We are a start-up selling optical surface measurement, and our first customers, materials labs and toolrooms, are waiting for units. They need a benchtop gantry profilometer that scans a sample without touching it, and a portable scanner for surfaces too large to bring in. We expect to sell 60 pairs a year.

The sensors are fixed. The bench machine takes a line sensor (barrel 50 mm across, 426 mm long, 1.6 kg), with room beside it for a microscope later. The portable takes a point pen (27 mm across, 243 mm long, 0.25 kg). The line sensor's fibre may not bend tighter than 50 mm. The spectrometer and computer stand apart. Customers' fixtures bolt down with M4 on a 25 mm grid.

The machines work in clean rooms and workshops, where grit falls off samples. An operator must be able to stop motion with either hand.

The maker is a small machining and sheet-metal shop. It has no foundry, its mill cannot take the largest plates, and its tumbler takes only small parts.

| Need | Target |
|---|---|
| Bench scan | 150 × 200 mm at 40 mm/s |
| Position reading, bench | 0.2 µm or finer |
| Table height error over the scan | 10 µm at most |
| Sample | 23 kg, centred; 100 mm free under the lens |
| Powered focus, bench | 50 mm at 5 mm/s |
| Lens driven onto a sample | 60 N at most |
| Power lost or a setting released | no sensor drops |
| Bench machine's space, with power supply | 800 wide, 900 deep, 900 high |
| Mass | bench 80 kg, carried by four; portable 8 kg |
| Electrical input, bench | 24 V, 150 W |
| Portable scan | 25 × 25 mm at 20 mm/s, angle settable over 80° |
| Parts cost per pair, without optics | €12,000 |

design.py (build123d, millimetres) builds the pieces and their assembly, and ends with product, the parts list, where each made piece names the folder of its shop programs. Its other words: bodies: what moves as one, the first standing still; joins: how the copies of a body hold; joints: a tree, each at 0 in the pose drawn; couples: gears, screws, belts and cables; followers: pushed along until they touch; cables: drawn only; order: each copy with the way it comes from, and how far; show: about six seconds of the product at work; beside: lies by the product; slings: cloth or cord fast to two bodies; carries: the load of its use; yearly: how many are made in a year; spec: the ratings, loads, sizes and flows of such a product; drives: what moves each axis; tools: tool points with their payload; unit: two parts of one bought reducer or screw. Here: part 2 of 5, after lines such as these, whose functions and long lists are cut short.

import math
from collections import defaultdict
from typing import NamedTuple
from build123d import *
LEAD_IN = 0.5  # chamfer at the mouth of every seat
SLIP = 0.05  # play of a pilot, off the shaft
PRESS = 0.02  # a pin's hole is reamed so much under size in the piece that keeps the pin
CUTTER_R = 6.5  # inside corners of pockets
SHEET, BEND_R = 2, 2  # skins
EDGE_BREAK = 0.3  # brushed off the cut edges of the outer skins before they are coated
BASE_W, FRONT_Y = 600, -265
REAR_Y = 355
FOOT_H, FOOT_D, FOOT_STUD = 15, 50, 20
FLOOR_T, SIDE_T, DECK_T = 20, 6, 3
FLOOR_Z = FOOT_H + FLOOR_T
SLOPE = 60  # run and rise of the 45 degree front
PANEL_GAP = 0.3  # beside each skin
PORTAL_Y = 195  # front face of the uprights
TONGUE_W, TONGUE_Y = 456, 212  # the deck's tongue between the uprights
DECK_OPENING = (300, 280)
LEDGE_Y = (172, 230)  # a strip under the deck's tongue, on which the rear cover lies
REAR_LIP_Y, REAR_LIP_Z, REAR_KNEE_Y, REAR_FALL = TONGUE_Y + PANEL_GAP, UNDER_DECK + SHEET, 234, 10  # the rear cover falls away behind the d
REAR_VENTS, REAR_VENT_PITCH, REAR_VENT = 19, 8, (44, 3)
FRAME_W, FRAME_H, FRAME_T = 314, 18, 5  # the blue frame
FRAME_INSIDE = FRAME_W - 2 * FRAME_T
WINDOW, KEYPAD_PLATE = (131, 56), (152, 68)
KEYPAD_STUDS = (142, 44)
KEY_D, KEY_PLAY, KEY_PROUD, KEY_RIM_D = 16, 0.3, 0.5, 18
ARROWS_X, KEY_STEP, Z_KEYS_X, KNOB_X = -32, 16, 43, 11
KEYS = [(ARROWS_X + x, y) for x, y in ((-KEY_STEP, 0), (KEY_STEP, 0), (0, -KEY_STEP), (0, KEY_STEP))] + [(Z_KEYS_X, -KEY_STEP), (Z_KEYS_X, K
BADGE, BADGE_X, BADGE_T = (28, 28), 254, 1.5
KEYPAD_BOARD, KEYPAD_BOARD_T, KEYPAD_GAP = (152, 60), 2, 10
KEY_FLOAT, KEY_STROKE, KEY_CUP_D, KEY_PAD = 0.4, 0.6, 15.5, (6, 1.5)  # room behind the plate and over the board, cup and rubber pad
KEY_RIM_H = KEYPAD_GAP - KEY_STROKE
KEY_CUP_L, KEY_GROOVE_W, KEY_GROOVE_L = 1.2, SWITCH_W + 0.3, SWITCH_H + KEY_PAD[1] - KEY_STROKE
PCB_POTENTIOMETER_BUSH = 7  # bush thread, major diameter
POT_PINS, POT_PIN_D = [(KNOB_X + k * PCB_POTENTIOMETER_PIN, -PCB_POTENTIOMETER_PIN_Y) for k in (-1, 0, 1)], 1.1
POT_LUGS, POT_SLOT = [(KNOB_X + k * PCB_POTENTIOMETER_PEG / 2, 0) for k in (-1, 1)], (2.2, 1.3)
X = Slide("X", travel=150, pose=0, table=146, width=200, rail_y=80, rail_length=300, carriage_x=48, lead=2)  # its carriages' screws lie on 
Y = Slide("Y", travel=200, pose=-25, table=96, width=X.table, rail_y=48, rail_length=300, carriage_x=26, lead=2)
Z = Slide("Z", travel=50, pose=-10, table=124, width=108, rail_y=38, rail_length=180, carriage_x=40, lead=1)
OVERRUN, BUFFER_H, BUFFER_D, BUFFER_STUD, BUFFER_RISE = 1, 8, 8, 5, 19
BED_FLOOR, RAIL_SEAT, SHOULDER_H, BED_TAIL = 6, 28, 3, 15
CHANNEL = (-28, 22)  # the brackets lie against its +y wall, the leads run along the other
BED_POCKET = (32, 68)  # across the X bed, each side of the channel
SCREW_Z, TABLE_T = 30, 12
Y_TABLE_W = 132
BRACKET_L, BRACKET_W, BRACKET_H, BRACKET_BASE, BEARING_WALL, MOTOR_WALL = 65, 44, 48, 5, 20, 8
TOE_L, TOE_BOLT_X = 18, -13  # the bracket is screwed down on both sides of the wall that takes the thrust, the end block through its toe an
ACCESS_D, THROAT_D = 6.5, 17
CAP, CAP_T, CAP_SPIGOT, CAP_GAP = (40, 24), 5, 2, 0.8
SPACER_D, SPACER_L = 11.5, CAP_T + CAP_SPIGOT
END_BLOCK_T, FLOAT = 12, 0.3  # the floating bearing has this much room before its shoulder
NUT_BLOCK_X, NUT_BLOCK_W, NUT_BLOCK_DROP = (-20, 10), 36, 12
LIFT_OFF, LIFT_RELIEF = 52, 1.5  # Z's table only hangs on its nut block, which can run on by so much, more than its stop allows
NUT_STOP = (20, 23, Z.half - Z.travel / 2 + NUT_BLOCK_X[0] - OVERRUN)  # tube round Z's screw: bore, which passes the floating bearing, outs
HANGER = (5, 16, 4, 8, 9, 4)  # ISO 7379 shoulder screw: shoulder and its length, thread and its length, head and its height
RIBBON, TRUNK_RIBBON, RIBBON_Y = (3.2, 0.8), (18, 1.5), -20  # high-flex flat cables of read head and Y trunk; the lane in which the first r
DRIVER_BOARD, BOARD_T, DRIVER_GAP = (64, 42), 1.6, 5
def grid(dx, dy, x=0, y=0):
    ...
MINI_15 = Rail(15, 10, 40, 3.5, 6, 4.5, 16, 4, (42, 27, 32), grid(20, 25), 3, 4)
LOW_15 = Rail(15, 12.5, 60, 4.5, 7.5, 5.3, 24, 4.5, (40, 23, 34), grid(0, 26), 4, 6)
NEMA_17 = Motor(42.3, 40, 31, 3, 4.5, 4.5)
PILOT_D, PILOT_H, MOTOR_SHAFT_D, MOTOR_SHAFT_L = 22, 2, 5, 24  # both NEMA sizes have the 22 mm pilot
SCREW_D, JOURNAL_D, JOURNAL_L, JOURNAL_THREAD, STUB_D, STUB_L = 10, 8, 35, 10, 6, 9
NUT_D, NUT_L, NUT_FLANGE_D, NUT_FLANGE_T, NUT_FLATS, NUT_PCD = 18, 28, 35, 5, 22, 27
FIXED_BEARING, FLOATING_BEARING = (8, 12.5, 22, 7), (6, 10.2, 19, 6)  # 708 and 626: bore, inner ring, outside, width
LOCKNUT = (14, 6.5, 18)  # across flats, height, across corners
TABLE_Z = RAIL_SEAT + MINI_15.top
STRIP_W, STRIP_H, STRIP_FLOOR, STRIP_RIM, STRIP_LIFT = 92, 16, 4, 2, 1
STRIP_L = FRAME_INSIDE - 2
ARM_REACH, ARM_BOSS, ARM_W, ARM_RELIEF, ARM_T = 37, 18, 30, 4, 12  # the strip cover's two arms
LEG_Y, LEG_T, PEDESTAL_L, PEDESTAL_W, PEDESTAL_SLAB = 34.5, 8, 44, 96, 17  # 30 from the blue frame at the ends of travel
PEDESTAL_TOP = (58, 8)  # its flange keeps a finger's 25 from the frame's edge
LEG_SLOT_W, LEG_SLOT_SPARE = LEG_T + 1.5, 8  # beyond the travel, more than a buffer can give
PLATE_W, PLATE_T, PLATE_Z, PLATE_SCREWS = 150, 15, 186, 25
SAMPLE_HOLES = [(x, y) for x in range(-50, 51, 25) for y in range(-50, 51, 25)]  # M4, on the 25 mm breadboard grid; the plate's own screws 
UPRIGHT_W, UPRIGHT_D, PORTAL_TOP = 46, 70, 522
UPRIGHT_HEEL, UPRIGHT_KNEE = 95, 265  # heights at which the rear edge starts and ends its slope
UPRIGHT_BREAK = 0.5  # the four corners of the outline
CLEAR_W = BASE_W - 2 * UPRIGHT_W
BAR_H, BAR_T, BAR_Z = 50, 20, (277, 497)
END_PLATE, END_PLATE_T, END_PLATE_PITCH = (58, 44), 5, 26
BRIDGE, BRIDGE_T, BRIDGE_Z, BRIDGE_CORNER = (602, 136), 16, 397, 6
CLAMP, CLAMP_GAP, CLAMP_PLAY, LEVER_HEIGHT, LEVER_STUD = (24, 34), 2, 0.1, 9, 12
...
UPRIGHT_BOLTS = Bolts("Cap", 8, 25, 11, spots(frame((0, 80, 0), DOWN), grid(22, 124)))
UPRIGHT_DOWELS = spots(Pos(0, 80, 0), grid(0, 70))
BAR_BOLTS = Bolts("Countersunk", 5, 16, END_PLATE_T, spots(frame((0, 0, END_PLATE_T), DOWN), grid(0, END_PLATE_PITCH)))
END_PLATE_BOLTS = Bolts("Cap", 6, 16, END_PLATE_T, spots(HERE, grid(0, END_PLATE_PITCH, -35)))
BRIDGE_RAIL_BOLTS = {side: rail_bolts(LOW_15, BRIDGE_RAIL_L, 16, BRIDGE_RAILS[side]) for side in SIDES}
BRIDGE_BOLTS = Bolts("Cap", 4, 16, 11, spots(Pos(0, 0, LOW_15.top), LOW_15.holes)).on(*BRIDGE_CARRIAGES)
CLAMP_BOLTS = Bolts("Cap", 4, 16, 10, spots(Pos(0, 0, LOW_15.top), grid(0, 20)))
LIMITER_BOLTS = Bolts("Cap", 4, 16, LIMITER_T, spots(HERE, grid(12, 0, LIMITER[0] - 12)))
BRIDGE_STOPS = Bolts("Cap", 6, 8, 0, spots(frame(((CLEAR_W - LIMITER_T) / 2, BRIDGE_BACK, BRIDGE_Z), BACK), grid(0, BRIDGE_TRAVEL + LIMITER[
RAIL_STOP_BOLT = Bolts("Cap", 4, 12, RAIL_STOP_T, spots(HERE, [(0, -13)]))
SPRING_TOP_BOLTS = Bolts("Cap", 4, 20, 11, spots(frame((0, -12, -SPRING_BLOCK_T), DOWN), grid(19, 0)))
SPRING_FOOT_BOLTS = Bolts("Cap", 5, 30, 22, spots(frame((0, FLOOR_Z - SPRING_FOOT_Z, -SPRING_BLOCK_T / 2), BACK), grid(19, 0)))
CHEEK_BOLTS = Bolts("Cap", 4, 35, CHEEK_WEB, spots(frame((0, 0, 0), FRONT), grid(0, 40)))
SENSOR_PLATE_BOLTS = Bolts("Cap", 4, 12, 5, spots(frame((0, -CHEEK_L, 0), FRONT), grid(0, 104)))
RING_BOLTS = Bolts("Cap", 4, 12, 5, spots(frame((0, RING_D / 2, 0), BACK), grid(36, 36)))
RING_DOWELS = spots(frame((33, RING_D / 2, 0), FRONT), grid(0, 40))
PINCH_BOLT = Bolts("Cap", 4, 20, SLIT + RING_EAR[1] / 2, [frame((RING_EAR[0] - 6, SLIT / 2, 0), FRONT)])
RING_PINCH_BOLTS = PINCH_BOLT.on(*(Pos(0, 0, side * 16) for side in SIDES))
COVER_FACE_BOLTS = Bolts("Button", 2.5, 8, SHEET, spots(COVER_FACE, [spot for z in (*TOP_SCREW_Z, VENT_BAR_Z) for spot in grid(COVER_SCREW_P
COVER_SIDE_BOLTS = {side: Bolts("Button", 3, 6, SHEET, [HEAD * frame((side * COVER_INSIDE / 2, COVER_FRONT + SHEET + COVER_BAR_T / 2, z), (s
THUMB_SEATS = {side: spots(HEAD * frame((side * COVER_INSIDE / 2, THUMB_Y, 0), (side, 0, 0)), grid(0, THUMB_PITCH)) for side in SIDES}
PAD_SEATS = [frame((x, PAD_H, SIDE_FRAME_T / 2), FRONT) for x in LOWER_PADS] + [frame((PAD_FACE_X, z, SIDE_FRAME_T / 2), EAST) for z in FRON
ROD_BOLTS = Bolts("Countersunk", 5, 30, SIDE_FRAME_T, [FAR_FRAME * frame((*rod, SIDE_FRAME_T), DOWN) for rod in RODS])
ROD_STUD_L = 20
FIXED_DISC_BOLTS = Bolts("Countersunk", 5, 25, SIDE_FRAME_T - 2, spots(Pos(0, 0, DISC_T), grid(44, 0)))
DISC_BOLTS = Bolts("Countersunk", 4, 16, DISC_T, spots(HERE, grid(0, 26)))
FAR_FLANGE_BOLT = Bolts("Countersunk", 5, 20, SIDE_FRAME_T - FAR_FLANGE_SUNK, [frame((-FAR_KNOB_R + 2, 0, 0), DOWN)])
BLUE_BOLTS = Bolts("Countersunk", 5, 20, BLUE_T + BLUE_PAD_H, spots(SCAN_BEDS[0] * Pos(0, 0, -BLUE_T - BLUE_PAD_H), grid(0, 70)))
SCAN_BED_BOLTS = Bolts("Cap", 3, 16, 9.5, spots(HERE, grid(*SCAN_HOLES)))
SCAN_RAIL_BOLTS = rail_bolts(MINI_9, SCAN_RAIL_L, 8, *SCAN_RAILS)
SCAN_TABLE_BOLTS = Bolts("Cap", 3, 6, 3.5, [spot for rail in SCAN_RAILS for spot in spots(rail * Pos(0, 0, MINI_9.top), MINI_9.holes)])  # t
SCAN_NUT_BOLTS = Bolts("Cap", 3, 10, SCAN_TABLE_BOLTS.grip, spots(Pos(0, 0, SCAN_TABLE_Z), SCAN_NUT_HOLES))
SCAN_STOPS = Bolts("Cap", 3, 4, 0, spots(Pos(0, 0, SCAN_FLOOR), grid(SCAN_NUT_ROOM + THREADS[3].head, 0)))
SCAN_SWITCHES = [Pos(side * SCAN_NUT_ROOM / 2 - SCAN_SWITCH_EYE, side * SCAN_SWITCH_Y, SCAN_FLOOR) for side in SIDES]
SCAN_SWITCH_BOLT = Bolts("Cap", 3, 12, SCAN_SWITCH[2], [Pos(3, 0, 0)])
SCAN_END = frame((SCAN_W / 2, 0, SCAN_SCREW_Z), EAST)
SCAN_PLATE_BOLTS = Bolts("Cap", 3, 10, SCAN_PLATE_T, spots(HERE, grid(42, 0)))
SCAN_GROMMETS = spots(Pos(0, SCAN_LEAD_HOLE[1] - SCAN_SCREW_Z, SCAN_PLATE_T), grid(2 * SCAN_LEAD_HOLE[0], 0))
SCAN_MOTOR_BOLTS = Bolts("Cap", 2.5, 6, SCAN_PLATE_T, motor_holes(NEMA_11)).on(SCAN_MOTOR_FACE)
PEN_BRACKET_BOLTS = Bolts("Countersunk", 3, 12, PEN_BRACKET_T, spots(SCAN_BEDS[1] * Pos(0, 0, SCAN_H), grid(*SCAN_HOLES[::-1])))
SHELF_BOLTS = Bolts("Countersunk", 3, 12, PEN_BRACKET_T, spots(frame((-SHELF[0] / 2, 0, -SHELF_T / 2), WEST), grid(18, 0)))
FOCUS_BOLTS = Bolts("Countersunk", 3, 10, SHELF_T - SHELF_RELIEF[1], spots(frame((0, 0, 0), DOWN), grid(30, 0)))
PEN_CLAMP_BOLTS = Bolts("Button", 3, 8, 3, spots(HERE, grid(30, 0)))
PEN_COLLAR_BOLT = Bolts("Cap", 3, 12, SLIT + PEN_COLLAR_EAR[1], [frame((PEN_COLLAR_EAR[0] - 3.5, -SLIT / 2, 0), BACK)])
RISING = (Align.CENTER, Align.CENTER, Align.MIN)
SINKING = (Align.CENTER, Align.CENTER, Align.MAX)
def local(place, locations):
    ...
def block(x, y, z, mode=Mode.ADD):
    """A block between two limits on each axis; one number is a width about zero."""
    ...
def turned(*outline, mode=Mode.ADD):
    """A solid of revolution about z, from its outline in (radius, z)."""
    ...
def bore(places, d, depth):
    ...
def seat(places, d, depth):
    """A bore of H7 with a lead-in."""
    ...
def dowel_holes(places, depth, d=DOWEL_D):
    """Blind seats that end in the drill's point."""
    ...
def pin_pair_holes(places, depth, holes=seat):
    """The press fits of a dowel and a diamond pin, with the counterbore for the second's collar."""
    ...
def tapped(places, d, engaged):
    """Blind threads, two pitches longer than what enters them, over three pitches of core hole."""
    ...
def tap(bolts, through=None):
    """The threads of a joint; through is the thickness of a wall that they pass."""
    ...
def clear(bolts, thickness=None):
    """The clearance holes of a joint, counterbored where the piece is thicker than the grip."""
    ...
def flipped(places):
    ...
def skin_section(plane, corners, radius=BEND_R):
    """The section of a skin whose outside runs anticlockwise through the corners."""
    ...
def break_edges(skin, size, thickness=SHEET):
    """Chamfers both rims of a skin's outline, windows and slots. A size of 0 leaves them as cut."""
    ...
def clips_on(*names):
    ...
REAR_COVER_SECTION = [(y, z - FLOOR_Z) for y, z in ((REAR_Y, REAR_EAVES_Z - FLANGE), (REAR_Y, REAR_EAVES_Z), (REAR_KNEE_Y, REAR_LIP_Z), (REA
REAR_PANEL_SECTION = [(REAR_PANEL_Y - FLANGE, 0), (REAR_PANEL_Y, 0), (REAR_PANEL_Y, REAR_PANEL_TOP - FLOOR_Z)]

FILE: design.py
def make_rear_cover(edge_break=EDGE_BREAK):
    """The lid of the bay between the uprights. It lies on the deck's ledge and on the rear panel's edge, and lifts off"""
    with BuildPart() as cover:
        extrude(skin_section(Plane.YZ, REAR_COVER_SECTION), CLEAR_W / 2 - PANEL_GAP, both=True)
        with BuildSketch(Plane.XY.offset(REAR_LIP_Z - FLOOR_Z)):  # ways for the head's leads
            with Locations(*grid(CLEAR_W, 0, y=REAR_LIP_Y)):
                RectangleRounded(CLEAR_W - TONGUE_W, 2 * (LEDGE_Y[1] - REAR_LIP_Y), 3)
        extrude(amount=-SHEET, mode=Mode.SUBTRACT)
        clear(EAVES_BOLTS.within(FLOOR))
        clear(LID_BOLTS.within(FLOOR))
        break_edges(cover, edge_break)
    return cover.part


def make_deck_ledge():
    """Stiffens the deck's rear edge and carries the rear cover"""
    with BuildPart() as ledge:
        with BuildSketch():
            with Locations((0, sum(LEDGE_Y) / 2)):
                RectangleRounded(TONGUE_W, LEDGE_Y[1] - LEDGE_Y[0], 3)
        extrude(amount=-SHEET)
        bore(local(DECK, DECK_REAR_BOLTS.at + LID_BOLTS.at), CLINCH_HOLE, SHEET)
    return ledge.part


def make_rear_panel(edge_break=EDGE_BREAK):
    """Carries the sockets and the power switch, and stays wired when the lid is off"""
    with BuildPart() as panel:
        extrude(skin_section(Plane.YZ, REAR_PANEL_SECTION), CLEAR_W / 2 - PANEL_GAP, both=True)
        with BuildSketch(Plane(FLOOR.inverse() * REAR_WALL)):
            with GridLocations(REAR_VENT_PITCH, 0, REAR_VENTS, 1):
                SlotOverall(*REAR_VENT, rotation=90)
            for x, d in REAR_SOCKETS.values():
                with Locations((x, 0)):
                    Circle(d / 2 + 0.2)
        extrude(amount=-SHEET, mode=Mode.SUBTRACT)
        bore(local(FLOOR, EAVES_BOLTS.at), CLINCH_HOLE, SHEET)
        clear(REAR_FOOT_BOLTS.within(FLOOR))
        break_edges(panel, edge_break)
    return panel.part


def make_deck(edge_break=EDGE_BREAK):
    front = FRONT_Y + SLOPE
    with BuildPart() as deck:
        with BuildSketch() as outline:
            with Locations((0, (front + PORTAL_Y) / 2)):
                Rectangle(BASE_W, PORTAL_Y - front)
            with Locations((0, PORTAL_Y)):
                RectangleRounded(TONGUE_W, 2 * (TONGUE_Y - PORTAL_Y), 3)
            fillet(outline.vertices().group_by(Axis.Y)[0], 2)
            RectangleRounded(*DECK_OPENING, 5, mode=Mode.SUBTRACT)
            with Locations(DSUB_AT):
                RectangleRounded(*DSUB_CUT, 3, mode=Mode.SUBTRACT)
                SlotCenterToCenter(DSUB_POSTS, 3.1, mode=Mode.SUBTRACT)
            with Locations(*[(spot.position.X, spot.position.Y) for bolts in DECK_SIDE_BOLTS.values() for spot in bolts.at]):
                Circle(THREADS[3].clear / 2, mode=Mode.SUBTRACT)
        extrude(amount=DECK_T)
        for bolts in (DECK_FRONT_BOLTS, DECK_REAR_BOLTS, FRAME_BOLTS.on(*FRAME_SIDES, *FRAME_ENDS)):
            clear(bolts.within(DECK))
        break_edges(deck, edge_break, DECK_T)
    return deck.part


def frame_bar(length):
    with BuildPart() as bar:
        Box(length, FRAME_T, FRAME_H, align=RISING)
        tap(FRAME_BOLTS)
    return bar.part


def make_frame_side():
    return frame_bar(FRAME_W)


def make_frame_end():
    return frame_bar(FRAME_INSIDE)


def make_keypad_plate():
    with BuildPart() as plate:
        with BuildSketch():
            RectangleRounded(*KEYPAD_PLATE, 3)
            for points, d in ((KEYS, KEY_D), ([(KNOB_X, 0)], PCB_POTENTIOMETER_BUSH + 0.8), (grid(*KEYPAD_STUDS), THREADS[3].clear)):
                with Locations(*points):
                    Circle(d / 2, mode=Mode.SUBTRACT)
        extrude(amount=SHEET)
    return plate.part


def make_key():
    """Its rim keeps it behind the keypad plate. A groove straddles the switch's square case, so that it can't turn.
    A rubber pad in the groove presses the switch, and under a hard push the skirt lands on the board."""
    r, rim, top = (KEY_D - 2 * KEY_PLAY) / 2, KEY_RIM_H, SHEET + KEY_PROUD
    with BuildPart() as key:
        turned((0, -rim), (KEY_RIM_D / 2, -rim), (KEY_RIM_D / 2, -KEY_FLOAT), (r, -KEY_FLOAT), (r, top - LEAD_IN), (r - LEAD_IN, top), (0, top))
        bore([frame((0, 0, -rim), DOWN)], KEY_CUP_D, KEY_CUP_L)
        block(KEY_RIM_D, KEY_GROOVE_W, (-rim, KEY_GROOVE_L - rim), Mode.SUBTRACT)
    return key.part


def make_badge():
    with BuildPart() as badge:
        with BuildSketch():
            RectangleRounded(*BADGE, 1.5)
        extrude(amount=BADGE_T)
    return badge.part


def bare_board(size, thickness, holes):
    with BuildPart() as board:
        with BuildSketch():
            Rectangle(*size)
            with Locations(*holes):
                Circle(3.2 / 2, mode=Mode.SUBTRACT)
        extrude(amount=thickness)
    return board.part


def make_keypad_board():
    with BuildPart() as board:
        add(bare_board(KEYPAD_BOARD, KEYPAD_BOARD_T, grid(*KEYPAD_STUDS)))
        with BuildSketch():
            with Locations(*POT_PINS):
                Circle(POT_PIN_D / 2)
            with Locations(*POT_LUGS):
                SlotOverall(*POT_SLOT, rotation=90)
        extrude(amount=KEYPAD_BOARD_T, mode=Mode.SUBTRACT)
    return board.part


def make_controller_board():
    return bare_board(CONTROLLER, BOARD_T, CONTROLLER_HOLES)


def make_driver_board():
    return bare_board(DRIVER_BOARD, BOARD_T, grid(NEMA_17.pitch, NEMA_17.pitch))


# ---------------------------------------------------------------- motor slides

def slide_bed(slide):
    """A channel for the screw between two rail seats, with the reference rail's shoulder."""
    length, place = (-slide.half - BED_TAIL, slide.half + BRACKET_L), BEDS[slide]
    with BuildPart() as bed:
        block(length, slide.width, (0, RAIL_SEAT))
        block(length, (slide.rail_y + MINI_15.width / 2, slide.width / 2), (RAIL_SEAT, RAIL_SEAT + SHOULDER_H))
        block(length, CHANNEL, (BED_FLOOR, RAIL_SEAT), Mode.SUBTRACT)
        tap(RAIL_BOLTS[slide].within(place))
        for bolts in (BRACKET_BOLTS.on(BRACKETS[slide]), END_BLOCK_BOLTS.on(END_BLOCKS[slide]), TOE_BOLTS.on(END_BLOCKS[slide]), LIMIT_BOLTS.on(*LIMITS[slide])):
            tap(bolts.within(place), through=BED_FLOOR)
        if BED_DOWELS[slide]:
            seat(flipped(local(place, BED_DOWELS[slide])), DOWEL_D, BED_FLOOR)
    return bed.part


def table_holes(slide, *more):
    """What holds a table to its carriages and read head."""
    for bolts in (CARRIAGE_BOLTS[slide], READ_HEAD_BOLTS.on(READ_HEADS[slide]), *more):
        clear(bolts.within(TABLES[slide]), TABLE_T)


def make_x_bed():
    with BuildPart() as bed:
        add(slide_bed(X))
        with BuildSketch(Plane.XY.offset(BED_FLOOR)):
            with Locations(*grid(0, sum(BED_POCKET), (BRACKET_L - BED_TAIL) / 2)):
                Rectangle(2 * X.half + BRACKET_L + BED_TAIL, BED_POCKET[1] - BED_POCKET[0])
        extrude(amount=RAIL_SEAT, mode=Mode.SUBTRACT)
        clear(X_BED_BOLTS.within(BEDS[X]))
    return bed.part


def make_saddle():
    """Table of X and bed of Y. Two pins set it square on the X carriages, whose screws a key reaches beside the Y rails."""
    with BuildPart() as saddle:
        add(slide_bed(Y))
        clear(CARRIAGE_BOLTS[X].within(BEDS[Y]), RAIL_SEAT + SHOULDER_H)
        clear(NUT_BLOCK_BOLTS.on(NUT_BLOCKS[X]).within(BEDS[Y]))
        clear(READ_HEAD_BOLTS.on(READ_HEADS[X]).within(BEDS[Y]))
        tap(clips_on("saddle").within(BEDS[Y]))
        dowel_holes(local(BEDS[Y], SADDLE_PINS), DOWEL_L - BED_FLOOR + 2, DOWEL_D - PRESS)
    return saddle.part


def make_z_bed():
    with BuildPart() as bed:
        add(slide_bed(Z))
        clear(Z_BED_BOLTS.within(BEDS[Z]))
    return bed.part


def make_y_table():
    with BuildPart() as table:
        with BuildSketch():
            RectangleRounded(Y.table, Y_TABLE_W, 4)
        extrude(amount=TABLE_T)
        table_holes(Y, NUT_BLOCK_BOLTS.on(NUT_BLOCKS[Y]))
        tap(PEDESTAL_BOLTS.on(PEDESTAL).within(TABLES[Y]), through=TABLE_T)
    return table.part


def make_z_table():
    """Hangs by the upper ends of two slots on the nut block's shoulder screws. If the sensor meets plate, sample or finger,
    the table stays and the nut runs on to its stop, which it meets before the slots' ends: no more than the head's 48 N bear on the objective's rim."""
    play = 2 * SLIP
    with BuildPart() as table:
        Box(Z.table, COVER_INSIDE, TABLE_T, align=RISING)
        block(Z.table, NUT_BLOCK_W + 2, (0, LIFT_RELIEF), Mode.SUBTRACT)
        with BuildSketch():
            with Locations(*[(spot.position.X - LIFT_OFF / 2, spot.position.Y) for spot in NUT_BLOCK_BOLTS.at]):
                SlotOverall(LIFT_OFF + HANGER[0], HANGER[0] + 2 * play)
        extrude(amount=TABLE_T, mode=Mode.SUBTRACT)
        table_holes(Z)
        tap(CHEEK_BOLTS.on(*CHEEKS).within(TABLES[Z]), through=TABLE_T)
    return table.part


def toe():
    block((-TOE_L, 0), BRACKET_W, (-BRACKET_H / 2, BRACKET_BASE - BRACKET_H / 2))


def make_motor_bracket():
    """The bearing pair's wall and the motor's wall on one base. The motor's screws are reached through the bearing wall."""
    bearing_face = frame((0, 0, 0), WEST)
    with BuildPart() as bracket:
        block((0, BRACKET_L), BRACKET_W, BRACKET_H)
        toe()
        block((BEARING_WALL, BRACKET_L - MOTOR_WALL), BRACKET_W, (BRACKET_BASE - BRACKET_H / 2, BRACKET_H / 2), Mode.SUBTRACT)
        seat([bearing_face], FIXED_BEARING[2], CAP_SPIGOT + 2 * FIXED_BEARING[3])
        bore([bearing_face], THROAT_D + 1, BEARING_WALL)
        bore([bearing_face * spot for spot in motor_holes(NEMA_17)], ACCESS_D, BEARING_WALL)
        seat(flipped([MOTOR_FACE]), PILOT_D + 2 * SLIP, MOTOR_WALL)  # NEMA 17 pilot
        clear(MOTOR_BOLTS)
        clear(BRACKET_BOLTS)
        tap(CAP_BOLTS)
        tap(ARM_BOLTS.on(Pos(0, 0, BRACKET_H / 2)))
        tapped([BUFFER_SEAT], 3, BUFFER_STUD)
    return bracket.part


def make_bearing_cap():
    """Its spigot presses the outer rings against the bracket's shoulder; its flange stands clear, so that the spigot always bears."""
    with BuildPart() as cap:
        with BuildSketch(Plane.XY.offset(CAP_GAP)):
            RectangleRounded(*CAP, 4)
        extrude(amount=CAP_T - CAP_GAP)
        with Locations((0, 0, CAP_GAP)):
            Cylinder((FIXED_BEARING[2] - SLIP) / 2, CAP_SPIGOT + CAP_GAP, align=SINKING)
        Hole(THROAT_D / 2 + 0.5)
        clear(CAP_BOLTS.within(frame((0, 0, 0), WEST)))
    return cap.part


def make_bearing_spacer():
    with BuildPart() as spacer:
        turned((JOURNAL_D / 2 + SLIP, 0), (SPACER_D / 2, 0), (SPACER_D / 2, SPACER_L), (JOURNAL_D / 2 + SLIP, SPACER_L))
    return spacer.part


def make_end_block():
    """The floating bearing slides in its seat as the screw grows warm."""
    with BuildPart() as end:
        block((0, END_BLOCK_T), BRACKET_W, BRACKET_H)
        toe()
        seat([frame((0, 0, 0), WEST)], FLOATING_BEARING[2], FLOATING_BEARING[3] + FLOAT)
        bore([frame((0, 0, 0), WEST)], FLOATING_BEARING[2] - 3, END_BLOCK_T)
        clear(END_BLOCK_BOLTS, BRACKET_H)
        clear(TOE_BOLTS)
        tap(ARM_BOLTS.on(Pos(0, 0, BRACKET_H / 2)))
        tapped([BUFFER_SEAT], 3, BUFFER_STUD)
    return end.part


def make_nut_block():
    with BuildPart() as housing:
        block(NUT_BLOCK_X, NUT_BLOCK_W, (-NUT_BLOCK_DROP, TABLE_Z - SCREW_Z))
        seat([NUT_FACE], NUT_D, NUT_BLOCK_X[1] - NUT_BLOCK_X[0])
        tap(NUT_BOLTS)
        tap(NUT_BLOCK_BOLTS)
    return housing.part


def make_nut_stop():
    """Stands on Z's end block, round the screw, and stops the nut block just past the stroke. Of plastic, because the limit switch beside it senses all metals."""
    inside, outside, length = NUT_STOP
    with BuildPart() as stop:
        turned((inside / 2, 0), (outside / 2, 0), (outside / 2, length), (inside / 2, length))
    return stop.part


def make_cover_arm():
    """Reaches from the end of the Y slide over the table and under the deck, up to the strip cover."""
    with BuildPart() as arm:
        with BuildSketch(Plane.XZ):
            Polygon((END_BLOCK_T, 0), (END_BLOCK_T, ARM_T), (ARM_BOSS - ARM_REACH, ARM_T), (ARM_BOSS - ARM_REACH, ARM_H), (-ARM_REACH, ARM_H), (-ARM_REACH, ARM_RELIEF), (0, ARM_RELIEF), (0, 0), align=None)
        extrude(amount=ARM_W / 2, both=True)
        clear(ARM_BOLTS, ARM_T)
        tap(STRIP_BOLTS)
    return arm.part


# ---------------------------------------------------------------- sample stage

def make_strip_cover():
    """A tray between the bellows. The pedestal's legs run in slots through its two raised sides, so that what falls into it stays there; they lie over neither rail nor scale."""
    with BuildPart() as tray:
        Box(STRIP_L, STRIP_W, STRIP_H, align=RISING)
        block(STRIP_L, 2 * (LEG_Y - STRIP_RIM) - LEG_SLOT_W, (STRIP_FLOOR, STRIP_H), Mode.SUBTRACT)
        with BuildSketch():
            with Locations(*grid(0, 2 * LEG_Y)):
                SlotCenterToCenter(Y.travel + PEDESTAL_L + 2 * LEG_SLOT_SPARE, LEG_SLOT_W)
        extrude(amount=STRIP_H, mode=Mode.SUBTRACT)
        clear(STRIP_BOLTS.on(*ARMS).within(STRIP))
    return tray.part


def make_pedestal():
    with BuildPart() as pedestal:
        block(PEDESTAL_L, PEDESTAL_W, (PEDESTAL_H - PEDESTAL_SLAB, PEDESTAL_H))
        block(PEDESTAL_TOP[0], PEDESTAL_W, (PEDESTAL_H - PEDESTAL_TOP[1], PEDESTAL_H))
        with BuildSketch():
            with Locations(*grid(0, 2 * LEG_Y)):
                Rectangle(PEDESTAL_L, LEG_T)
        extrude(amount=PEDESTAL_H)
        clear(PEDESTAL_BOLTS, PEDESTAL_H)
        tap(PLATE_BOLTS.on(Pos(0, 0, PEDESTAL_H)), through=PEDESTAL_SLAB)
    return pedestal.part


def make_sample_plate():
    with BuildPart() as plate:
        with BuildSketch():
            RectangleRounded(PLATE_W, PLATE_W, 1.5)
        extrude(amount=PLATE_T)
        clear(PLATE_BOLTS, PLATE_T)
        tapped(spots(Pos(0, 0, PLATE_T), SAMPLE_HOLES), 4, 8)
    return plate.part


# ---------------------------------------------------------------- portal and bridge

def upright(side):
    depth, height, place = REAR_Y - PORTAL_Y, PORTAL_TOP - FLOOR_Z, UPRIGHTS[side]
    with BuildPart() as post:
        with BuildSketch(Plane.YZ) as outline:
            Polygon((0, 0), (depth, 0), (depth, UPRIGHT_HEEL), (UPRIGHT_D, UPRIGHT_KNEE), (UPRIGHT_D, height), (0, height), align=None)
            fillet(outline.vertices().filter_by_position(Axis.Y, UPRIGHT_HEEL, UPRIGHT_KNEE), UPRIGHT_D)
            chamfer(outline.vertices().filter_by(lambda corner: round(corner.Y) in (0, height)), UPRIGHT_BREAK)
        extrude(amount=UPRIGHT_W / 2, both=True)
        tap(UPRIGHT_BOLTS)
        dowel_holes(flipped(UPRIGHT_DOWELS), DOWEL_L / 2 + 2)
        tap(BRIDGE_RAIL_BOLTS[side].within(place))
        tap(END_PLATE_BOLTS.on(*(END_PLATES[z, side] for z in BAR_Z)).within(place))
        clear(REAR_HANDLE_BOLTS.on(REAR_HANDLES[side]).within(place), UPRIGHT_W)
    return post.part


def make_left_upright():
    return upright(-1)


def make_right_upright():
    with BuildPart() as post:
        add(upright(1))
        for bolts in (LIMITER_BOLTS.on(LIMITER_AT), RAIL_STOP_BOLT.on(RAIL_STOP_AT), clips_on("upright", "fibre")):
            tap(bolts.within(UPRIGHTS[1]))
    return post.part


def make_cross_bar():
    with BuildPart() as bar:
        Box(CLEAR_W - 2 * END_PLATE_T, BAR_T, BAR_H)
        tap(BAR_BOLTS.on(*(END_PLATES[BAR_Z[0], side] for side in SIDES)).within(BARS[0]))
    return bar.part


def make_end_plate():
    with BuildPart() as plate:
        with BuildSketch():
            with Locations(((BAR_T - END_PLATE[0]) / 2, 0)):
                RectangleRounded(*END_PLATE, 3)
        extrude(amount=END_PLATE_T)
        clear(END_PLATE_BOLTS)
        clear(BAR_BOLTS)
    return plate.part


def make_bridge_plate():
    with BuildPart() as plate:
        with BuildSketch() as outline:
            Rectangle(*BRIDGE)
            chamfer(outline.vertices(), BRIDGE_CORNER)
        extrude(amount=BRIDGE_T)
        for bolts in (BRIDGE_BOLTS, CLAMP_BOLTS.on(*CLAMPS.values()), SPRING_TOP_BOLTS.on(SPRING_TOP)):
            clear(bolts.within(BRIDGE_PLATE), BRIDGE_T)
        tap(Z_BED_BOLTS.within(BRIDGE_PLATE), through=BRIDGE_T)
        pin_pair_holes(local(BRIDGE_PLATE, BED_DOWELS[Z]), BRIDGE_T)
        tap(BRIDGE_STOPS.within(BRIDGE_PLATE))
        tap(clips_on("bridge").within(BRIDGE_PLATE))
    return plate.part


def make_rail_clamp():
    """Straddles the rail: the lever's brass tip presses one flank and draws the fixed jaw against the other."""
    with BuildPart() as clamp:
        block(*CLAMP, (CLAMP_GAP, LOW_15.top))
        block(CLAMP[0], (-LOW_15.width / 2 - CLAMP_PLAY, LOW_15.width / 2 + LEAD_IN), (CLAMP_GAP, LOW_15.height + LEAD_IN), Mode.SUBTRACT)
        bore([frame((0, CLAMP[1] / 2, LEVER_HEIGHT), BACK)], 5, CLAMP[1] / 2)
        tap(CLAMP_BOLTS)
    return clamp.part


def make_travel_limiter():
    with BuildPart() as limiter:
        block((0, LIMITER[0]), LIMITER[1], (0, LIMITER_T))
        clear(LIMITER_BOLTS)
    return limiter.part

def make_rail_stop():
    """Butts the rail's lower end, so that no carriage can run off."""
    width, height, reach = RAIL_STOP
    with BuildPart() as stop:
        with BuildSketch() as outline:
            Rectangle(width, height, align=(Align.CENTER, Align.MAX))
            fillet(outline.vertices().group_by(Axis.Y)[0], width / 3)
        extrude(amount=RAIL_STOP_T)
        block(width, (-RAIL_STOP_T, 0), (0, reach))
        clear(RAIL_STOP_BOLT)
    return stop.part


def spring_block():
    """A block for one of the gas spring's ball studs, which screws in at its origin."""
    low = FLOOR_Z - SPRING_FOOT_Z
    with BuildPart() as lug:
        block(SPRING_BLOCK[0], (low, low + SPRING_BLOCK[1]), (-SPRING_BLOCK_T, 0))
        tapped([HERE], 6, 10)
    return lug.part


def make_spring_bracket():
    with BuildPart() as bracket:
        add(spring_block())
        chamfer(bracket.edges().filter_by(Axis.Z).group_by(Axis.Y)[-1], 2)
        tap(SPRING_TOP_BOLTS)
    return bracket.part


def make_spring_anchor():
    with BuildPart() as anchor:
        add(spring_block())
        clear(SPRING_FOOT_BOLTS, SPRING_BLOCK[1])
    return anchor.part


# ---------------------------------------------------------------- head

def make_cheek():
    """Sets the sensor forward of the Z table. Its own screws lie in the window between the two horns that carry the sensor plate"""
    with BuildPart() as cheek:
        with BuildSketch(Plane.YZ):
            Rectangle(CHEEK_L, Z.table, align=(Align.MAX, Align.CENTER))
            with Locations((-CHEEK_L, 0)):
                RectangleRounded(2 * (CHEEK_L - CHEEK_WEB), CHEEK_WINDOW, CUTTER_R, mode=Mode.SUBTRACT)
        extrude(amount=CHEEK_T / 2, both=True)
        clear(CHEEK_BOLTS)
        tap(SENSOR_PLATE_BOLTS)
        bore(local(CHEEKS[1], THUMB_SEATS[1]), 4, CHEEK_T)
    return cheek.part


def make_sensor_plate():
    """Carries the sensor's clamp; its free half can take a microscope"""
    with BuildPart() as plate:
        block(COVER_INSIDE, (0, SENSOR_PLATE_T), Z.table)
        clear(SENSOR_PLATE_BOLTS.on(*CHEEKS).within(SENSOR_PLATE), SENSOR_PLATE_T)
        clear(RING_BOLTS.on(RING).within(SENSOR_PLATE), SENSOR_PLATE_T)
        pin_pair_holes(local(SENSOR_PLATE, [RING * dowel for dowel in RING_DOWELS]), SENSOR_PLATE_T)
    return plate.part


def split_ring(d, height, ears, blend):
    """A ring round the sensor with ears toward +x, slit between them."""
    with BuildPart() as ring:
        with BuildSketch() as outline:
            Circle(d / 2)
            Polygon(*ears, (RING_EAR[0], -(RING_EAR[1] + SLIT) / 2), (0, -(RING_EAR[1] + SLIT) / 2), align=None)
            fillet([corner for corner in outline.vertices() if abs(math.hypot(corner.X, corner.Y) - d / 2) < 1e-3 and 1e-3 < abs(corner.Y) < d / 2 - 1], blend)
        extrude(amount=height / 2, both=True)
        seat([Pos(0, 0, height / 2)], SENSOR_D, height)
        block((0, RING_EAR[0]), SLIT, height, Mode.SUBTRACT)
    return ring.part


def make_sensor_clamp():
    """One long 50 H7 seat for the slim line sensors, dowelled to the sensor plate"""
    with BuildPart() as clamp:
        add(split_ring(RING_D, RING_H, [(-RING_BACK / 2, 0), (-RING_BACK / 2, RING_D / 2), (RING_EAR[0], RING_D / 2)], 10.5))
        tap(RING_BOLTS)
        dowel_holes(flipped(RING_DOWELS), DOWEL_L / 2)
        dowel_holes([Pos(*COLLAR_PIN, RING_H / 2)], DOWEL_L - BED_FLOOR + 2, DOWEL_D - PRESS)
        tap(RING_PINCH_BOLTS)
        clear(RING_PINCH_BOLTS)
    return clamp.part


def make_stop_collar():
    """Stays on the sensor. It rests on the clamp and sets the height; the clamp's pin sets the measuring line square to X"""
    with BuildPart() as collar:
        add(split_ring(COLLAR_D, COLLAR_H, [(0, COLLAR_EAR), (RING_EAR[0], COLLAR_EAR)], 4.5))
        seat([frame((*COLLAR_PIN, -COLLAR_H / 2), DOWN)], DOWEL_D, COLLAR_H)
        bore(PINCH_BOLT.at, PINCH_BOLT.d, COLLAR_EAR)
        clear(PINCH_BOLT)
    return collar.part


def make_cover_face(edge_break=EDGE_BREAK):
    low, high = VENT_Z
    with BuildPart() as plate:
        with BuildSketch() as outline:
            with Locations((0, (COVER_BOTTOM + COVER_TOP) / 2)):
                Rectangle(COVER_W, COVER_TOP - COVER_BOTTOM)
            fillet([corner for corner in outline.vertices() if corner.X > 0 or corner.Y > 0], COVER_R)
            for k in range(VENT_SLOTS):
                start = low + VENT_SHORT if min(k, VENT_SLOTS - 1 - k) < 2 else low  # short over the two screws
                with Locations(((k - (VENT_SLOTS - 1) / 2) * VENT_PITCH, (start + high) / 2)):
                    SlotOverall(high - start, VENT_W, rotation=90, mode=Mode.SUBTRACT)
        extrude(amount=SHEET)
        clear(COVER_FACE_BOLTS.within(COVER_FACE))
        break_edges(plate, edge_break)
    return plate.part


COVER_PLANE = Plane.XZ.offset(-COVER_FRONT - SHEET)
COVER_SECTIONS = {
    -1: [(-PANEL_GAP, COVER_TOP), (-COVER_W / 2, COVER_TOP), (-COVER_W / 2, COVER_BOTTOM)],
    1: [(SENSOR_D / 2 - HEAD_X + 5, COVER_BOTTOM), (COVER_W / 2, COVER_BOTTOM), (COVER_W / 2, COVER_TOP), (PANEL_GAP, COVER_TOP)],
}


def cover_half(side):
    with BuildPart() as half:
        extrude(skin_section(COVER_PLANE, COVER_SECTIONS[side], COVER_R - SHEET), COVER_BACK - COVER_FRONT - SHEET, dir=BACK)
        clear(COVER_SIDE_BOLTS[side].within(HEAD))
        bore(flipped(local(HEAD, THUMB_SEATS[side])), THREADS[4].clear, SHEET)
    return half.part


def make_left_cover(edge_break=EDGE_BREAK):
    with BuildPart() as half:
        add(cover_half(-1))
        with BuildSketch(Plane(HEAD.inverse() * GUARD)):  # open to the rear, so that the cover draws off forward past the sensor's clamp
            with Locations((COVER_BACK, 0)):
                RectangleRounded(2 * (COVER_BACK - COVER_NOTCH[0]), COVER_NOTCH[1], 1)
        extrude(amount=-SHEET, mode=Mode.SUBTRACT)
        break_edges(half, edge_break)
    return half.part


def make_right_cover(edge_break=EDGE_BREAK):
    with BuildPart() as half:
        add(cover_half(1))
        block(COVER_W, (COVER_SHELF, COVER_BACK), (COVER_BOTTOM, COVER_BOTTOM + COVER_R + SHEET), Mode.SUBTRACT)  # passes the Z bed
        break_edges(half, edge_break)
    return half.part


def cover_bar(place, height, rows):
    with BuildPart() as bar:
        Box(COVER_INSIDE, height, COVER_BAR_T, align=SINKING)
        tap(COVER_FACE_BOLTS._replace(at=[spot for spot in COVER_FACE_BOLTS.at if round(spot.position.Z - HEAD_Z) in rows]).within(place), through=COVER_BAR_T)
        for bolts in COVER_SIDE_BOLTS.values():
            tap(bolts._replace(at=[spot for spot in bolts.at if round(spot.position.Z - HEAD_Z) in rows]).within(place))
    return bar.part


def make_top_bar():
    with BuildPart() as bar:
        add(cover_bar(TOP_BAR, TOP_BAR_H, TOP_SCREW_Z))
        fillet(bar.edges().filter_by(Axis.Z).filter_by(lambda edge: abs(edge.center().X) > COVER_INSIDE / 2 - 0.1).group_by(Axis.Y)[-1], COVER_R - SHEET + LEAD_IN)
    return bar.part


def make_vent_bar():
    return cover_bar(VENT_BAR, VENT_BAR_H, [VENT_BAR_Z])


def make_clamp_guard():
    """Closes the left cover's notch, through which the sensor's clamp stands out."""
    with BuildPart() as guard:
        with BuildSketch():
            with Locations((sum(GUARD_Y) / 2, 0)):
                RectangleRounded(GUARD_Y[1] - GUARD_Y[0], GUARD_H, 4)
        extrude(amount=GUARD_T)
        with BuildSketch():
            with Locations((sum(GUARD_Y) / 2, 0)):
                RectangleRounded(*GUARD_POCKET[:2], CUTTER_R)
        extrude(amount=GUARD_POCKET[2], mode=Mode.SUBTRACT)
        bore(spots(Pos(0, 0, GUARD_T), grid(0, THUMB_PITCH, THUMB_Y)), THREADS[4].clear, GUARD_T)
    return guard.part


# ---------------------------------------------------------------- portable scanner

def side_frame():
    """A U with a long handle, and feet on two of its edges."""
    toe, horn_root, heel = (PAD_FACE_X, PAD_H), FRAME_HORN[-1], FRAME_SOLE[0]
    with BuildPart() as plate:
        with BuildSketch() as outline:
            with BuildLine():
                Polyline(FRAME_SOLE[3], toe, FRAME_LEG[0])
                ThreePointArc(*FRAME_LEG)
                Polyline(FRAME_LEG[2], *FRAME_HORN, *FRAME_THROAT)
                ThreePointArc(FRAME_THROAT[1], *FRAME_ARCH)
                ThreePointArc(FRAME_ARCH[1], *FRAME_HANDLE[:2])
                Polyline(*FRAME_HANDLE[1:4])
                ThreePointArc(*FRAME_HANDLE[3:], heel)
                Line(*FRAME_SOLE[:2])
                ThreePointArc(*FRAME_SOLE[1:])
            make_face()
            with Locations((SWIVEL_X, SWIVEL_Z)):
                Circle(SWIVEL_BOSS_R)
            for near, radius in ((horn_root, 12), (FRAME_THROAT[0], 12), (FRAME_THROAT[1], 13), (FRAME_ARCH[1], 9), (toe, 3.5), (heel, 5), (FRAME_HORN[0], 4), (FRAME_HORN[1], 8),
                                 (FRAME_HANDLE[2], 5), (FRAME_HANDLE[3], 6), (FRAME_HANDLE[1], 30), (FRAME_LEG[0], 12), (FRAME_LEG[2], 6), (FRAME_SOLE[1], 8), (FRAME_SOLE[3], 12)):
                fillet(outline.vertices().sort_by_distance(near)[0], radius)
        extrude(amount=SIDE_FRAME_T)
        fillet(plate.edges().group_by(Axis.Z)[0] + plate.edges().group_by(Axis.Z)[-1], SIDE_FRAME_EDGE)
        tapped(PAD_SEATS, 5, PAD_STUD)
    return plate.part


def make_near_frame():
    with BuildPart() as plate:
        add(side_frame())
        clear(FIXED_DISC_BOLTS.on(FIXED_DISC).within(NEAR_FRAME), SIDE_FRAME_T)
        bore(spots(Pos(SWIVEL_X, SWIVEL_Z, SIDE_FRAME_T), LOCK_KNOBS), 6, SIDE_FRAME_T)
        tapped(flipped(spots(HERE, RODS)), 5, ROD_STUD_L / 2)
    return plate.part


def far_flange_outline(play=0):
    with BuildSketch() as outline:
        Circle(FAR_FLANGE[0] / 2 + play)
        Rectangle(FAR_FLANGE[0] + 1, FAR_FLANGE[1] + 2 * play, mode=Mode.INTERSECT)
        fillet(outline.vertices().filter_by(lambda corner: abs(corner.Y) > 1), CUTTER_R)
    return outline.sketch


def make_far_frame():
    with BuildPart() as plate:
        add(side_frame())
        extrude(Pos(SWIVEL_X, SWIVEL_Z, SIDE_FRAME_T) * far_flange_outline(SLIP), -FAR_FLANGE_SUNK, mode=Mode.SUBTRACT)
        clear(ROD_BOLTS.within(FAR_FRAME))
        clear(FAR_FLANGE_BOLT.on(FAR_FLANGE_AT).within(FAR_FRAME))
        bore([Pos(SWIVEL_X + FAR_KNOB_R, SWIVEL_Z, SIDE_FRAME_T)], THREADS[6].clear, SIDE_FRAME_T)
        tap(clips_on("upper lead", "lower lead").within(FAR_FRAME))
    return plate.part


def make_cross_rod():
    with BuildPart() as rod:
        Cylinder(ROD_D / 2, ROD_L, align=SINKING)
        tapped([HERE, frame((0, 0, -ROD_L), DOWN)], 5, ROD_STUD_L / 2)
    return rod.part


def make_fixed_disc():
    """Its pocket holds the drag: 265 N of disc springs on a lining (friction 0.35) at 42 mm give 3.9 N m, against the head's 2.3 N m."""
    top = Pos(0, 0, DISC_T)
    with BuildPart() as disc:
        Cylinder(DISC_D / 2, DISC_T, align=RISING)
        seat(flipped([HERE]), BUSH[1], DISC_T)
        seat(flipped([Pos(-STOP_PIN_R, 0, 0)]), STOP_PIN_D - PRESS, DISC_T)
        bore(spots(top, LOCK_KNOBS), THREADS[6].clear, DISC_T)
        bore([frame((STOP_PIN_R, 0, 0), DOWN)], DRAG_PAD[0] + 0.2, DRAG_PAD[1] + DRAG_FITTED - BUSH[3] - END_FLOAT)
        bore([top * Pos(STOP_PIN_R, 0, 0)], THREADS[3].clear, DISC_T)  # to push the pad out
        tap(FIXED_DISC_BOLTS, through=DISC_T)
    return disc.part


def make_swivel_disc():
    """The lock knobs bear on its face; the stop pin runs in its groove."""
    with BuildPart() as disc:
        Cylinder(DISC_D / 2, DISC_T, align=RISING)
        chamfer(disc.edges().group_by(Axis.Z)[0], 1)
        seat([Pos(0, 0, DISC_T)], BUSH[0], DISC_T)
        with BuildSketch(Plane.XY.offset(DISC_T)):
            with BuildLine(mode=Mode.PRIVATE) as track:
                CenterArc((0, 0), STOP_PIN_R, 180 + SWIVEL_RANGE[0], SWIVEL_RANGE[1] - SWIVEL_RANGE[0])
            SlotArc(track.edges()[0], STOP_PIN_D + 0.6)
        extrude(amount=-DISC_T / 2, mode=Mode.SUBTRACT)
        clear(DISC_BOLTS)
    return disc.part


def make_swivel_tube():
    r, journal, near, far = TUBE_D / 2, (BUSH[0] - SLIP) / 2, 2 * DISC_T, -TUBE_L - DISC_T
    with BuildPart() as tube:
        turned((0, far), (journal - LEAD_IN, far), (journal, far + LEAD_IN), (journal, -TUBE_L), (r, -TUBE_L), (r, 0), (journal, 0), (journal, near - LEAD_IN), (journal - LEAD_IN, near), (0, near))
        block((-r, -TUBE_FLAT), TUBE_D, (-TUBE_L, 0), Mode.SUBTRACT)
        tap(DISC_BOLTS)
        tap(BLUE_BOLTS.within(TUBE))
    return tube.part


def make_far_flange():
    with BuildPart() as flange:
        extrude(far_flange_outline(), DISC_T)
        seat([Pos(0, 0, DISC_T)], BUSH[1], DISC_T)
        bore([Pos(FAR_KNOB_R, 0, DISC_T)], 6, DISC_T)
        tap(FAR_FLANGE_BOLT, through=DISC_T)
    return flange.part


def make_blue_cover():
    """Closes the first slide and carries it on the tube's flat."""
    with BuildPart() as cover:
        block((SWIVEL_Z - BLUE_TOP, SCAN_W / 2), SCAN_W, (-BLUE_T, 0))
        block(*BLUE_PAD[::-1], (-BLUE_T - BLUE_PAD_H, -BLUE_T))
        clear(BLUE_BOLTS.within(SCAN_BEDS[0]))
        tap(SCAN_BED_BOLTS, through=BLUE_T)
    return cover.part


def make_scan_bed():
    with BuildPart() as bed:
        Box(SCAN_W, SCAN_W, SCAN_BED_H, align=RISING)
        block(SCAN_W, SCAN_CHANNEL_W, (SCAN_FLOOR, SCAN_BED_H), Mode.SUBTRACT)
        with BuildSketch(Plane.XY.offset(SCAN_SEAT)):
            with Locations(*grid(0, 2 * SCAN_RAIL_Y)):
                Rectangle(SCAN_W, SCAN_GROOVE_W)
        extrude(amount=SCAN_BED_H, mode=Mode.SUBTRACT)
        with BuildSketch():  # room for the motor's screw heads
            with Locations((SCAN_W / 2, 0)):
                RectangleRounded(20, SCAN_CHANNEL_W, CUTTER_R)
        extrude(amount=SCAN_FLOOR, mode=Mode.SUBTRACT)
        clear(SCAN_BED_BOLTS, SCAN_SEAT)
        tap(SCAN_RAIL_BOLTS)
        tap(SCAN_STOPS, through=SCAN_FLOOR)
        tap(SCAN_SWITCH_BOLT.on(*SCAN_SWITCHES), through=SCAN_FLOOR)
        tap(SCAN_PLATE_BOLTS.on(SCAN_END))
    return bed.part


def make_scan_table():
    with BuildPart() as table:
        Box(SCAN_W, SCAN_W, SCAN_TABLE_T, align=RISING)
        for bolts in (SCAN_TABLE_BOLTS, SCAN_NUT_BOLTS):
            clear(bolts.within(Pos(0, 0, SCAN_TABLE_Z)), SCAN_TABLE_T)
        bore(spots(Pos(0, 0, SCAN_TABLE_T), grid(*SCAN_HOLES[::-1])), 3, SCAN_TABLE_T)
        tapped(spots(frame((-SCAN_W / 2, 0, SCAN_TABLE_T / 2), WEST), SCAN_EDGE_THREADS), 4, 6)
    return table.part


def make_scan_motor_plate():
    with BuildPart() as plate:
        with BuildSketch():
            RectangleRounded(*SCAN_PLATE, 2)
        extrude(amount=SCAN_PLATE_T)
        seat([Pos(0, 0, SCAN_PLATE_T)], PILOT_D + 2 * SLIP, SCAN_PLATE_T)  # NEMA 11 pilot
        clear(SCAN_PLATE_BOLTS)
        bore(SCAN_GROMMETS, GROMMET_D, SCAN_PLATE_T)
        clear(SCAN_MOTOR_BOLTS)
    return plate.part


def make_pen_bracket():
    """Rides on the second slide and sweeps up to the focus slide's shelf."""
    bottom, shoulder, top = (z - SWIVEL_Z for z in PEN_BRACKET_Z)
    edge, neck = SCAN_W / 2, SHELF[1] / 2
    with BuildPart() as bracket:
        with BuildSketch() as outline:
            with BuildLine():
                Polyline((0, bottom), (edge, bottom), (edge, shoulder + 3))
                RadiusArc((edge, shoulder + 3), (neck, top), edge)
                Line((neck, top), (0, top))
                mirror(about=Plane.YZ)
            make_face()
            fillet(outline.vertices().filter_by(lambda corner: abs(corner.X) > neck + 1), PEN_BRACKET_R)
        extrude(amount=-PEN_BRACKET_T)
        clear(PEN_BRACKET_BOLTS.within(PEN_BRACKET))
        clear(SHELF_BOLTS.on(FOCUS).within(PEN_BRACKET))
    return bracket.part


def make_focus_shelf():
    length, depth = SHELF_RELIEF
    with BuildPart() as shelf:
        Box(*SHELF, SHELF_T, align=SINKING)
        block((SHELF[0] / 2 - length, SHELF[0] / 2), SHELF[1], (-SHELF_T, depth - SHELF_T), Mode.SUBTRACT)
        tap(SHELF_BOLTS)
        clear(FOCUS_BOLTS)
    return shelf.part


def make_pen_collar():
    """A split ring on the pen's barrel. One at either end of the clamp holds the pen when the clamp's knob is slack."""
    reach, ear = PEN_COLLAR_EAR
    with BuildPart() as collar:
        with BuildSketch() as outline:
            Circle(PEN_COLLAR_D / 2)
            with Locations((reach / 2, 0)):
                Rectangle(reach, 2 * ear + SLIT)
            fillet([corner for corner in outline.vertices() if corner.X < reach - 1 and abs(corner.Y) > 1], 3)
        extrude(amount=PEN_COLLAR_H / 2, both=True)
        seat([Pos(0, 0, PEN_COLLAR_H / 2)], PEN_D, PEN_COLLAR_H)
        block((0, reach), SLIT, PEN_COLLAR_H, Mode.SUBTRACT)
        bore(PEN_COLLAR_BOLT.at, PEN_COLLAR_BOLT.d, ear)
        clear(PEN_COLLAR_BOLT)
    return collar.part


def make_pen_clamp():
    """A split clamp with a 27 H7 seat for the point pens. Its own two screws go in through the top."""
    with BuildPart() as clamp:
        block(FOCUS_L, PEN_CLAMP_Y, (0, PEN_CLAMP_H))
        fillet(clamp.edges().filter_by(Axis.X).group_by(Axis.Z)[-1].sort_by(Axis.Y)[-1], 8)
        seat([frame((FOCUS_L / 2, 0, PEN_RISE), EAST)], PEN_D, FOCUS_L)
        block(FOCUS_L, (PEN_CLAMP_Y[0], 0), (PEN_RISE - SLIT / 2, PEN_RISE + SLIT / 2), Mode.SUBTRACT)
        clear(PEN_CLAMP_BOLTS, PEN_CLAMP_H)
        bore([Pos(0, PEN_KNOB_Y, PEN_CLAMP_H)], THREADS[5].clear, PEN_CLAMP_H - PEN_RISE)
        bore([Pos(0, PEN_KNOB_Y, PEN_RISE)], 5, PEN_RISE)
    return clamp.part


# ---------------------------------------------------------------- bought: fasteners

def hexagon(across, low, high, mode=Mode.ADD):
    with BuildSketch(Plane.XY.offset(low)) as outline:
        RegularPolygon(across / 2, 6, major_radius=False)
    extrude(outline.sketch, high - low, mode=mode)


def make_screw(head, d, length):
    thread, r = THREADS[d], d / 2
    tip = [(0, -length), (0.78 * r, -length), (r, 0.12 * d - length)]
    if head == "Cap":
        top, key = d, thread.key
        crown = [(r, 0), (thread.head / 2, 0), (thread.head / 2, 0.9 * d), (thread.head / 2 - 0.1 * d, top)]
    elif head == "Button":
        top, key = 0.55 * d, 0.63 * d
        crown = [(r, 0), (0.95 * d, 0), (0.95 * d, 0.08 * d), (0.78 * d, 0.33 * d), (0.42 * d, top)]
    else:
        top, key = 0, 0.63 * d
        crown = [(r, r - COUNTERSINK * r), (COUNTERSINK * r, 0)]
    with BuildPart() as screw:
        turned(*tip, *crown, (0, top))
        hexagon(key, top - 0.45 * d, top, Mode.SUBTRACT)
    return screw.part


def make_rod_stud():
    with BuildPart() as stud:
        Cylinder(5 / 2, ROD_STUD_L, align=SINKING)
        hexagon(2.5, -2.5, 0, Mode.SUBTRACT)
    return stud.part


def make_nut(d, across, height):
    with BuildPart() as nut:
        hexagon(across, 0, height)
        Hole(d / 2)
    return nut.part


def make_bearing_locknut():
    """A set screw presses a brass pad on the thread."""
    flats, height, corners = LOCKNUT
    with BuildPart() as nut:
        with BuildSketch():
            Rectangle(flats, flats)
            Circle(corners / 2, mode=Mode.INTERSECT)
        extrude(amount=height)
        Hole(JOURNAL_D / 2)
        bore([frame((0, flats / 2, height / 2), BACK)], 1.5, 1.5)
    return nut.part


def make_dowel(d, length):
    with BuildPart() as dowel:
        Cylinder(d / 2, length, align=RISING)
        chamfer(dowel.edges().filter_by(GeomType.CIRCLE), d / 10)
    return dowel.part


def make_diamond_pin():
    """A round shank under a collar, and a head that is relieved to two lands at +y and -y"""
    r, head, lead = DOWEL_D / 2, DIAMOND_D / 2, DOWEL_D / 10
    collar, neck, top = DIAMOND_COLLAR[0] / 2, DIAMOND_COLLAR[1], DIAMOND_COLLAR[1] + DIAMOND_HEAD
    slope = math.tan(math.radians(DIAMOND_FLANK))
    waist = DIAMOND_LAND / 2 + head * slope
    with BuildPart() as pin:
        turned((0, -DIAMOND_SHANK), (r - lead, -DIAMOND_SHANK), (r, lead - DIAMOND_SHANK), (r, 0), (collar, 0), (collar, neck), (head, neck), (head, top - lead), (head - lead, top), (0, top))
        with BuildSketch(Plane.XY.offset(neck)):
            Circle(collar)
            Polygon((waist, 0), (0, waist / slope), (-waist, 0), (0, -waist / slope), align=None, mode=Mode.SUBTRACT)
        extrude(amount=DIAMOND_HEAD, mode=Mode.SUBTRACT)
    return pin.part


def make_clinch_nut():
    with BuildPart() as nut:
        turned((1.5, -0.9), (CLINCH_HOLE / 2, -0.9), (CLINCH_HOLE / 2, 0), (3.15, 0), (3.15, 1.5), (1.5, 1.5))
    return nut.part


def make_clinch_stud():
    with BuildPart() as stud:
        Cylinder(3 / 2, 10, align=RISING)
    return stud.part


def make_standoff(length, stud=0):
    with BuildPart() as standoff:
        hexagon(5.5, 0, length)
        bore([Pos(0, 0, length)], 3, min(length - 1, 6) if stud else length)
        if stud:
            Cylinder(3 / 2, stud, align=SINKING)
    return standoff.part


def make_circlip():
    with BuildPart() as clip:
        turned((2.85, 0), (4.2, 0), (4.2, 0.7), (2.85, 0.7))
        block((0, 5), 1.2, (0, 0.7), Mode.SUBTRACT)
    return clip.part


def make_p_clip_nylon_band(d):
    r, b = d / 2 + P_CLIP_NYLON_T / 2, P_CLIP_NYLON_BEND + P_CLIP_NYLON_T / 2  # to the middle of the band: the loop, the upper leg's bend
    zl, zu = r + P_CLIP_NYLON_T / 2, 1.5 * P_CLIP_NYLON_T + 0.2
    fall = math.asin((zl - zu - b) / (r + b))
    xb = (r + b) * math.cos(fall)
    deg = math.degrees(fall)
    with BuildPart() as band:
        with BuildLine(Plane.XZ) as path:
            Line((P_CLIP_NYLON_END, P_CLIP_NYLON_T / 2), (0, P_CLIP_NYLON_T / 2))
            CenterArc((0, zl), r, -90, -270 - deg)
            CenterArc((xb, zu + b), b, 180 - deg, 90 + deg)
            Line((xb, zu), (P_CLIP_NYLON_END, zu))
        with BuildSketch(Plane(origin=(P_CLIP_NYLON_END, 0, P_CLIP_NYLON_T / 2), x_dir=(0, 1, 0), z_dir=(-1, 0, 0))):
            Rectangle(P_CLIP_NYLON_W, P_CLIP_NYLON_T)
        sweep(path=path.line)
        with Locations((P_CLIP_NYLON_HX, 0)):
            Cylinder(P_CLIP_NYLON_HOLE / 2, 10, mode=Mode.SUBTRACT)
        fillet(band.edges().filter_by(Axis.Z).group_by(Axis.X)[-1], 0.4 * P_CLIP_NYLON_W)  # the legs' rounded ends
    return band.part


def make_cable_tie():
    r = LEAD_D / 2
    with BuildPart() as tie:
        Cylinder(r + 1, 2.5)
        block((r + 0.5, r + 4.5), 4.5, 4.5)  # its head
        Hole(r)
    return tie.part


def make_grommet():
    """Shut in between the scan bed's end and the motor's face."""
    with BuildPart() as grommet:
        Cylinder(GROMMET_D / 2, SCAN_PLATE_T, align=SINKING)
        Hole(SWITCH_LEAD_D / 2)
    return grommet.part


def make_ribbon_clamp():
    width, thickness = TRUNK_RIBBON
    with BuildPart() as clamp:
        block((-5, RIBBON_CLAMP_X + width / 2 + 2), P_CLIP_NYLON_W, (0, CLIP_BOLT.grip))
        with Locations((RIBBON_CLAMP_X, 0)):
            Box(width, P_CLIP_NYLON_W, thickness, align=RISING, mode=Mode.SUBTRACT)
        clear(CLIP_BOLT)
    return clamp.part


def make_ribbon_clip():
    """A sticky pad with a finger that holds the read head's flat lead down."""
    width, thickness = RIBBON
    with BuildPart() as clip:
        block(8, (-width / 2, width / 2 + 4), (0, thickness + 1.2))
        block(8, width, (0, thickness), Mode.SUBTRACT)
    return clip.part


def make_shoulder_screw():
    shoulder, length, d, threaded, head, height = HANGER
    with BuildPart() as screw:
        turned((0, -threaded), (d / 2, -threaded), (d / 2, 0), (shoulder / 2, 0), (shoulder / 2, length), (head / 2, length), (head / 2, length + height), (0, length + height))
        hexagon(2.5, length + height - 2.5, length + height, Mode.SUBTRACT)
    return screw.part


def make_disc_springs():
    """A stack in series, as fitted: 0.75 less than its free height."""
    outside, inside, t, _ = DRAG_SPRING
    rise = DRAG_FITTED / DRAG_SPRINGS
    with BuildPart() as stack:
        for k in range(DRAG_SPRINGS):
            low, high = (outside / 2, inside / 2) if k % 2 == 0 else (inside / 2, outside / 2)
            turned((low, k * rise - 0.01 * bool(k)), (high, (k + 1) * rise - t), (high, (k + 1) * rise), (low, k * rise + t))
    return stack.part


def make_drag_pad():
    with BuildPart() as pad:
        Cylinder(DRAG_PAD[0] / 2, DRAG_PAD[1], align=RISING)
    return pad.part


def make_levelling_foot():
    r = FOOT_D / 2
    with BuildPart() as foot:
        turned((0, 0), (r - 2, 0), (r, 2), (r, 7), (r - 10, FOOT_H - 4), (5, FOOT_H - 4), (5, FOOT_H + FOOT_STUD), (0, FOOT_H + FOOT_STUD))
        hexagon(17, FOOT_H - 4, FOOT_H)
    return foot.part


def make_rubber_buffer(d, height, thread, stud):
    with BuildPart() as buffer:
        Cylinder(d / 2, height, align=RISING)
        fillet(buffer.edges().group_by(Axis.Z)[-1], d / 12)
        Cylinder(thread / 2, stud, align=SINKING)
    return buffer.part


# ---------------------------------------------------------------- bought: guides and drives

def rail_section(rail, play=0):
    w, h, groove = rail.width / 2 + play, rail.height, rail.width / 14
    flank = [(w, -play), (w, 0.4 * h), (w - groove, 0.5 * h), (w - groove, 0.58 * h), (w, 0.68 * h), (w, 0.95 * h + play), (w - 0.05 * h, h + play)]
    with BuildSketch(Plane.YZ) as section:
        Polygon(*flank, *[(-y, z) for y, z in reversed(flank)], align=None)
    return section.sketch


def make_rail(rail, length):
    with BuildPart() as bar:
        extrude(rail_section(rail), length / 2, both=True)
        with Locations(*spots(Pos(0, 0, rail.height), rail_holes(rail, length))):
            CounterBoreHole(rail.hole / 2, rail.sink_d / 2, rail.sink)
    return bar.part
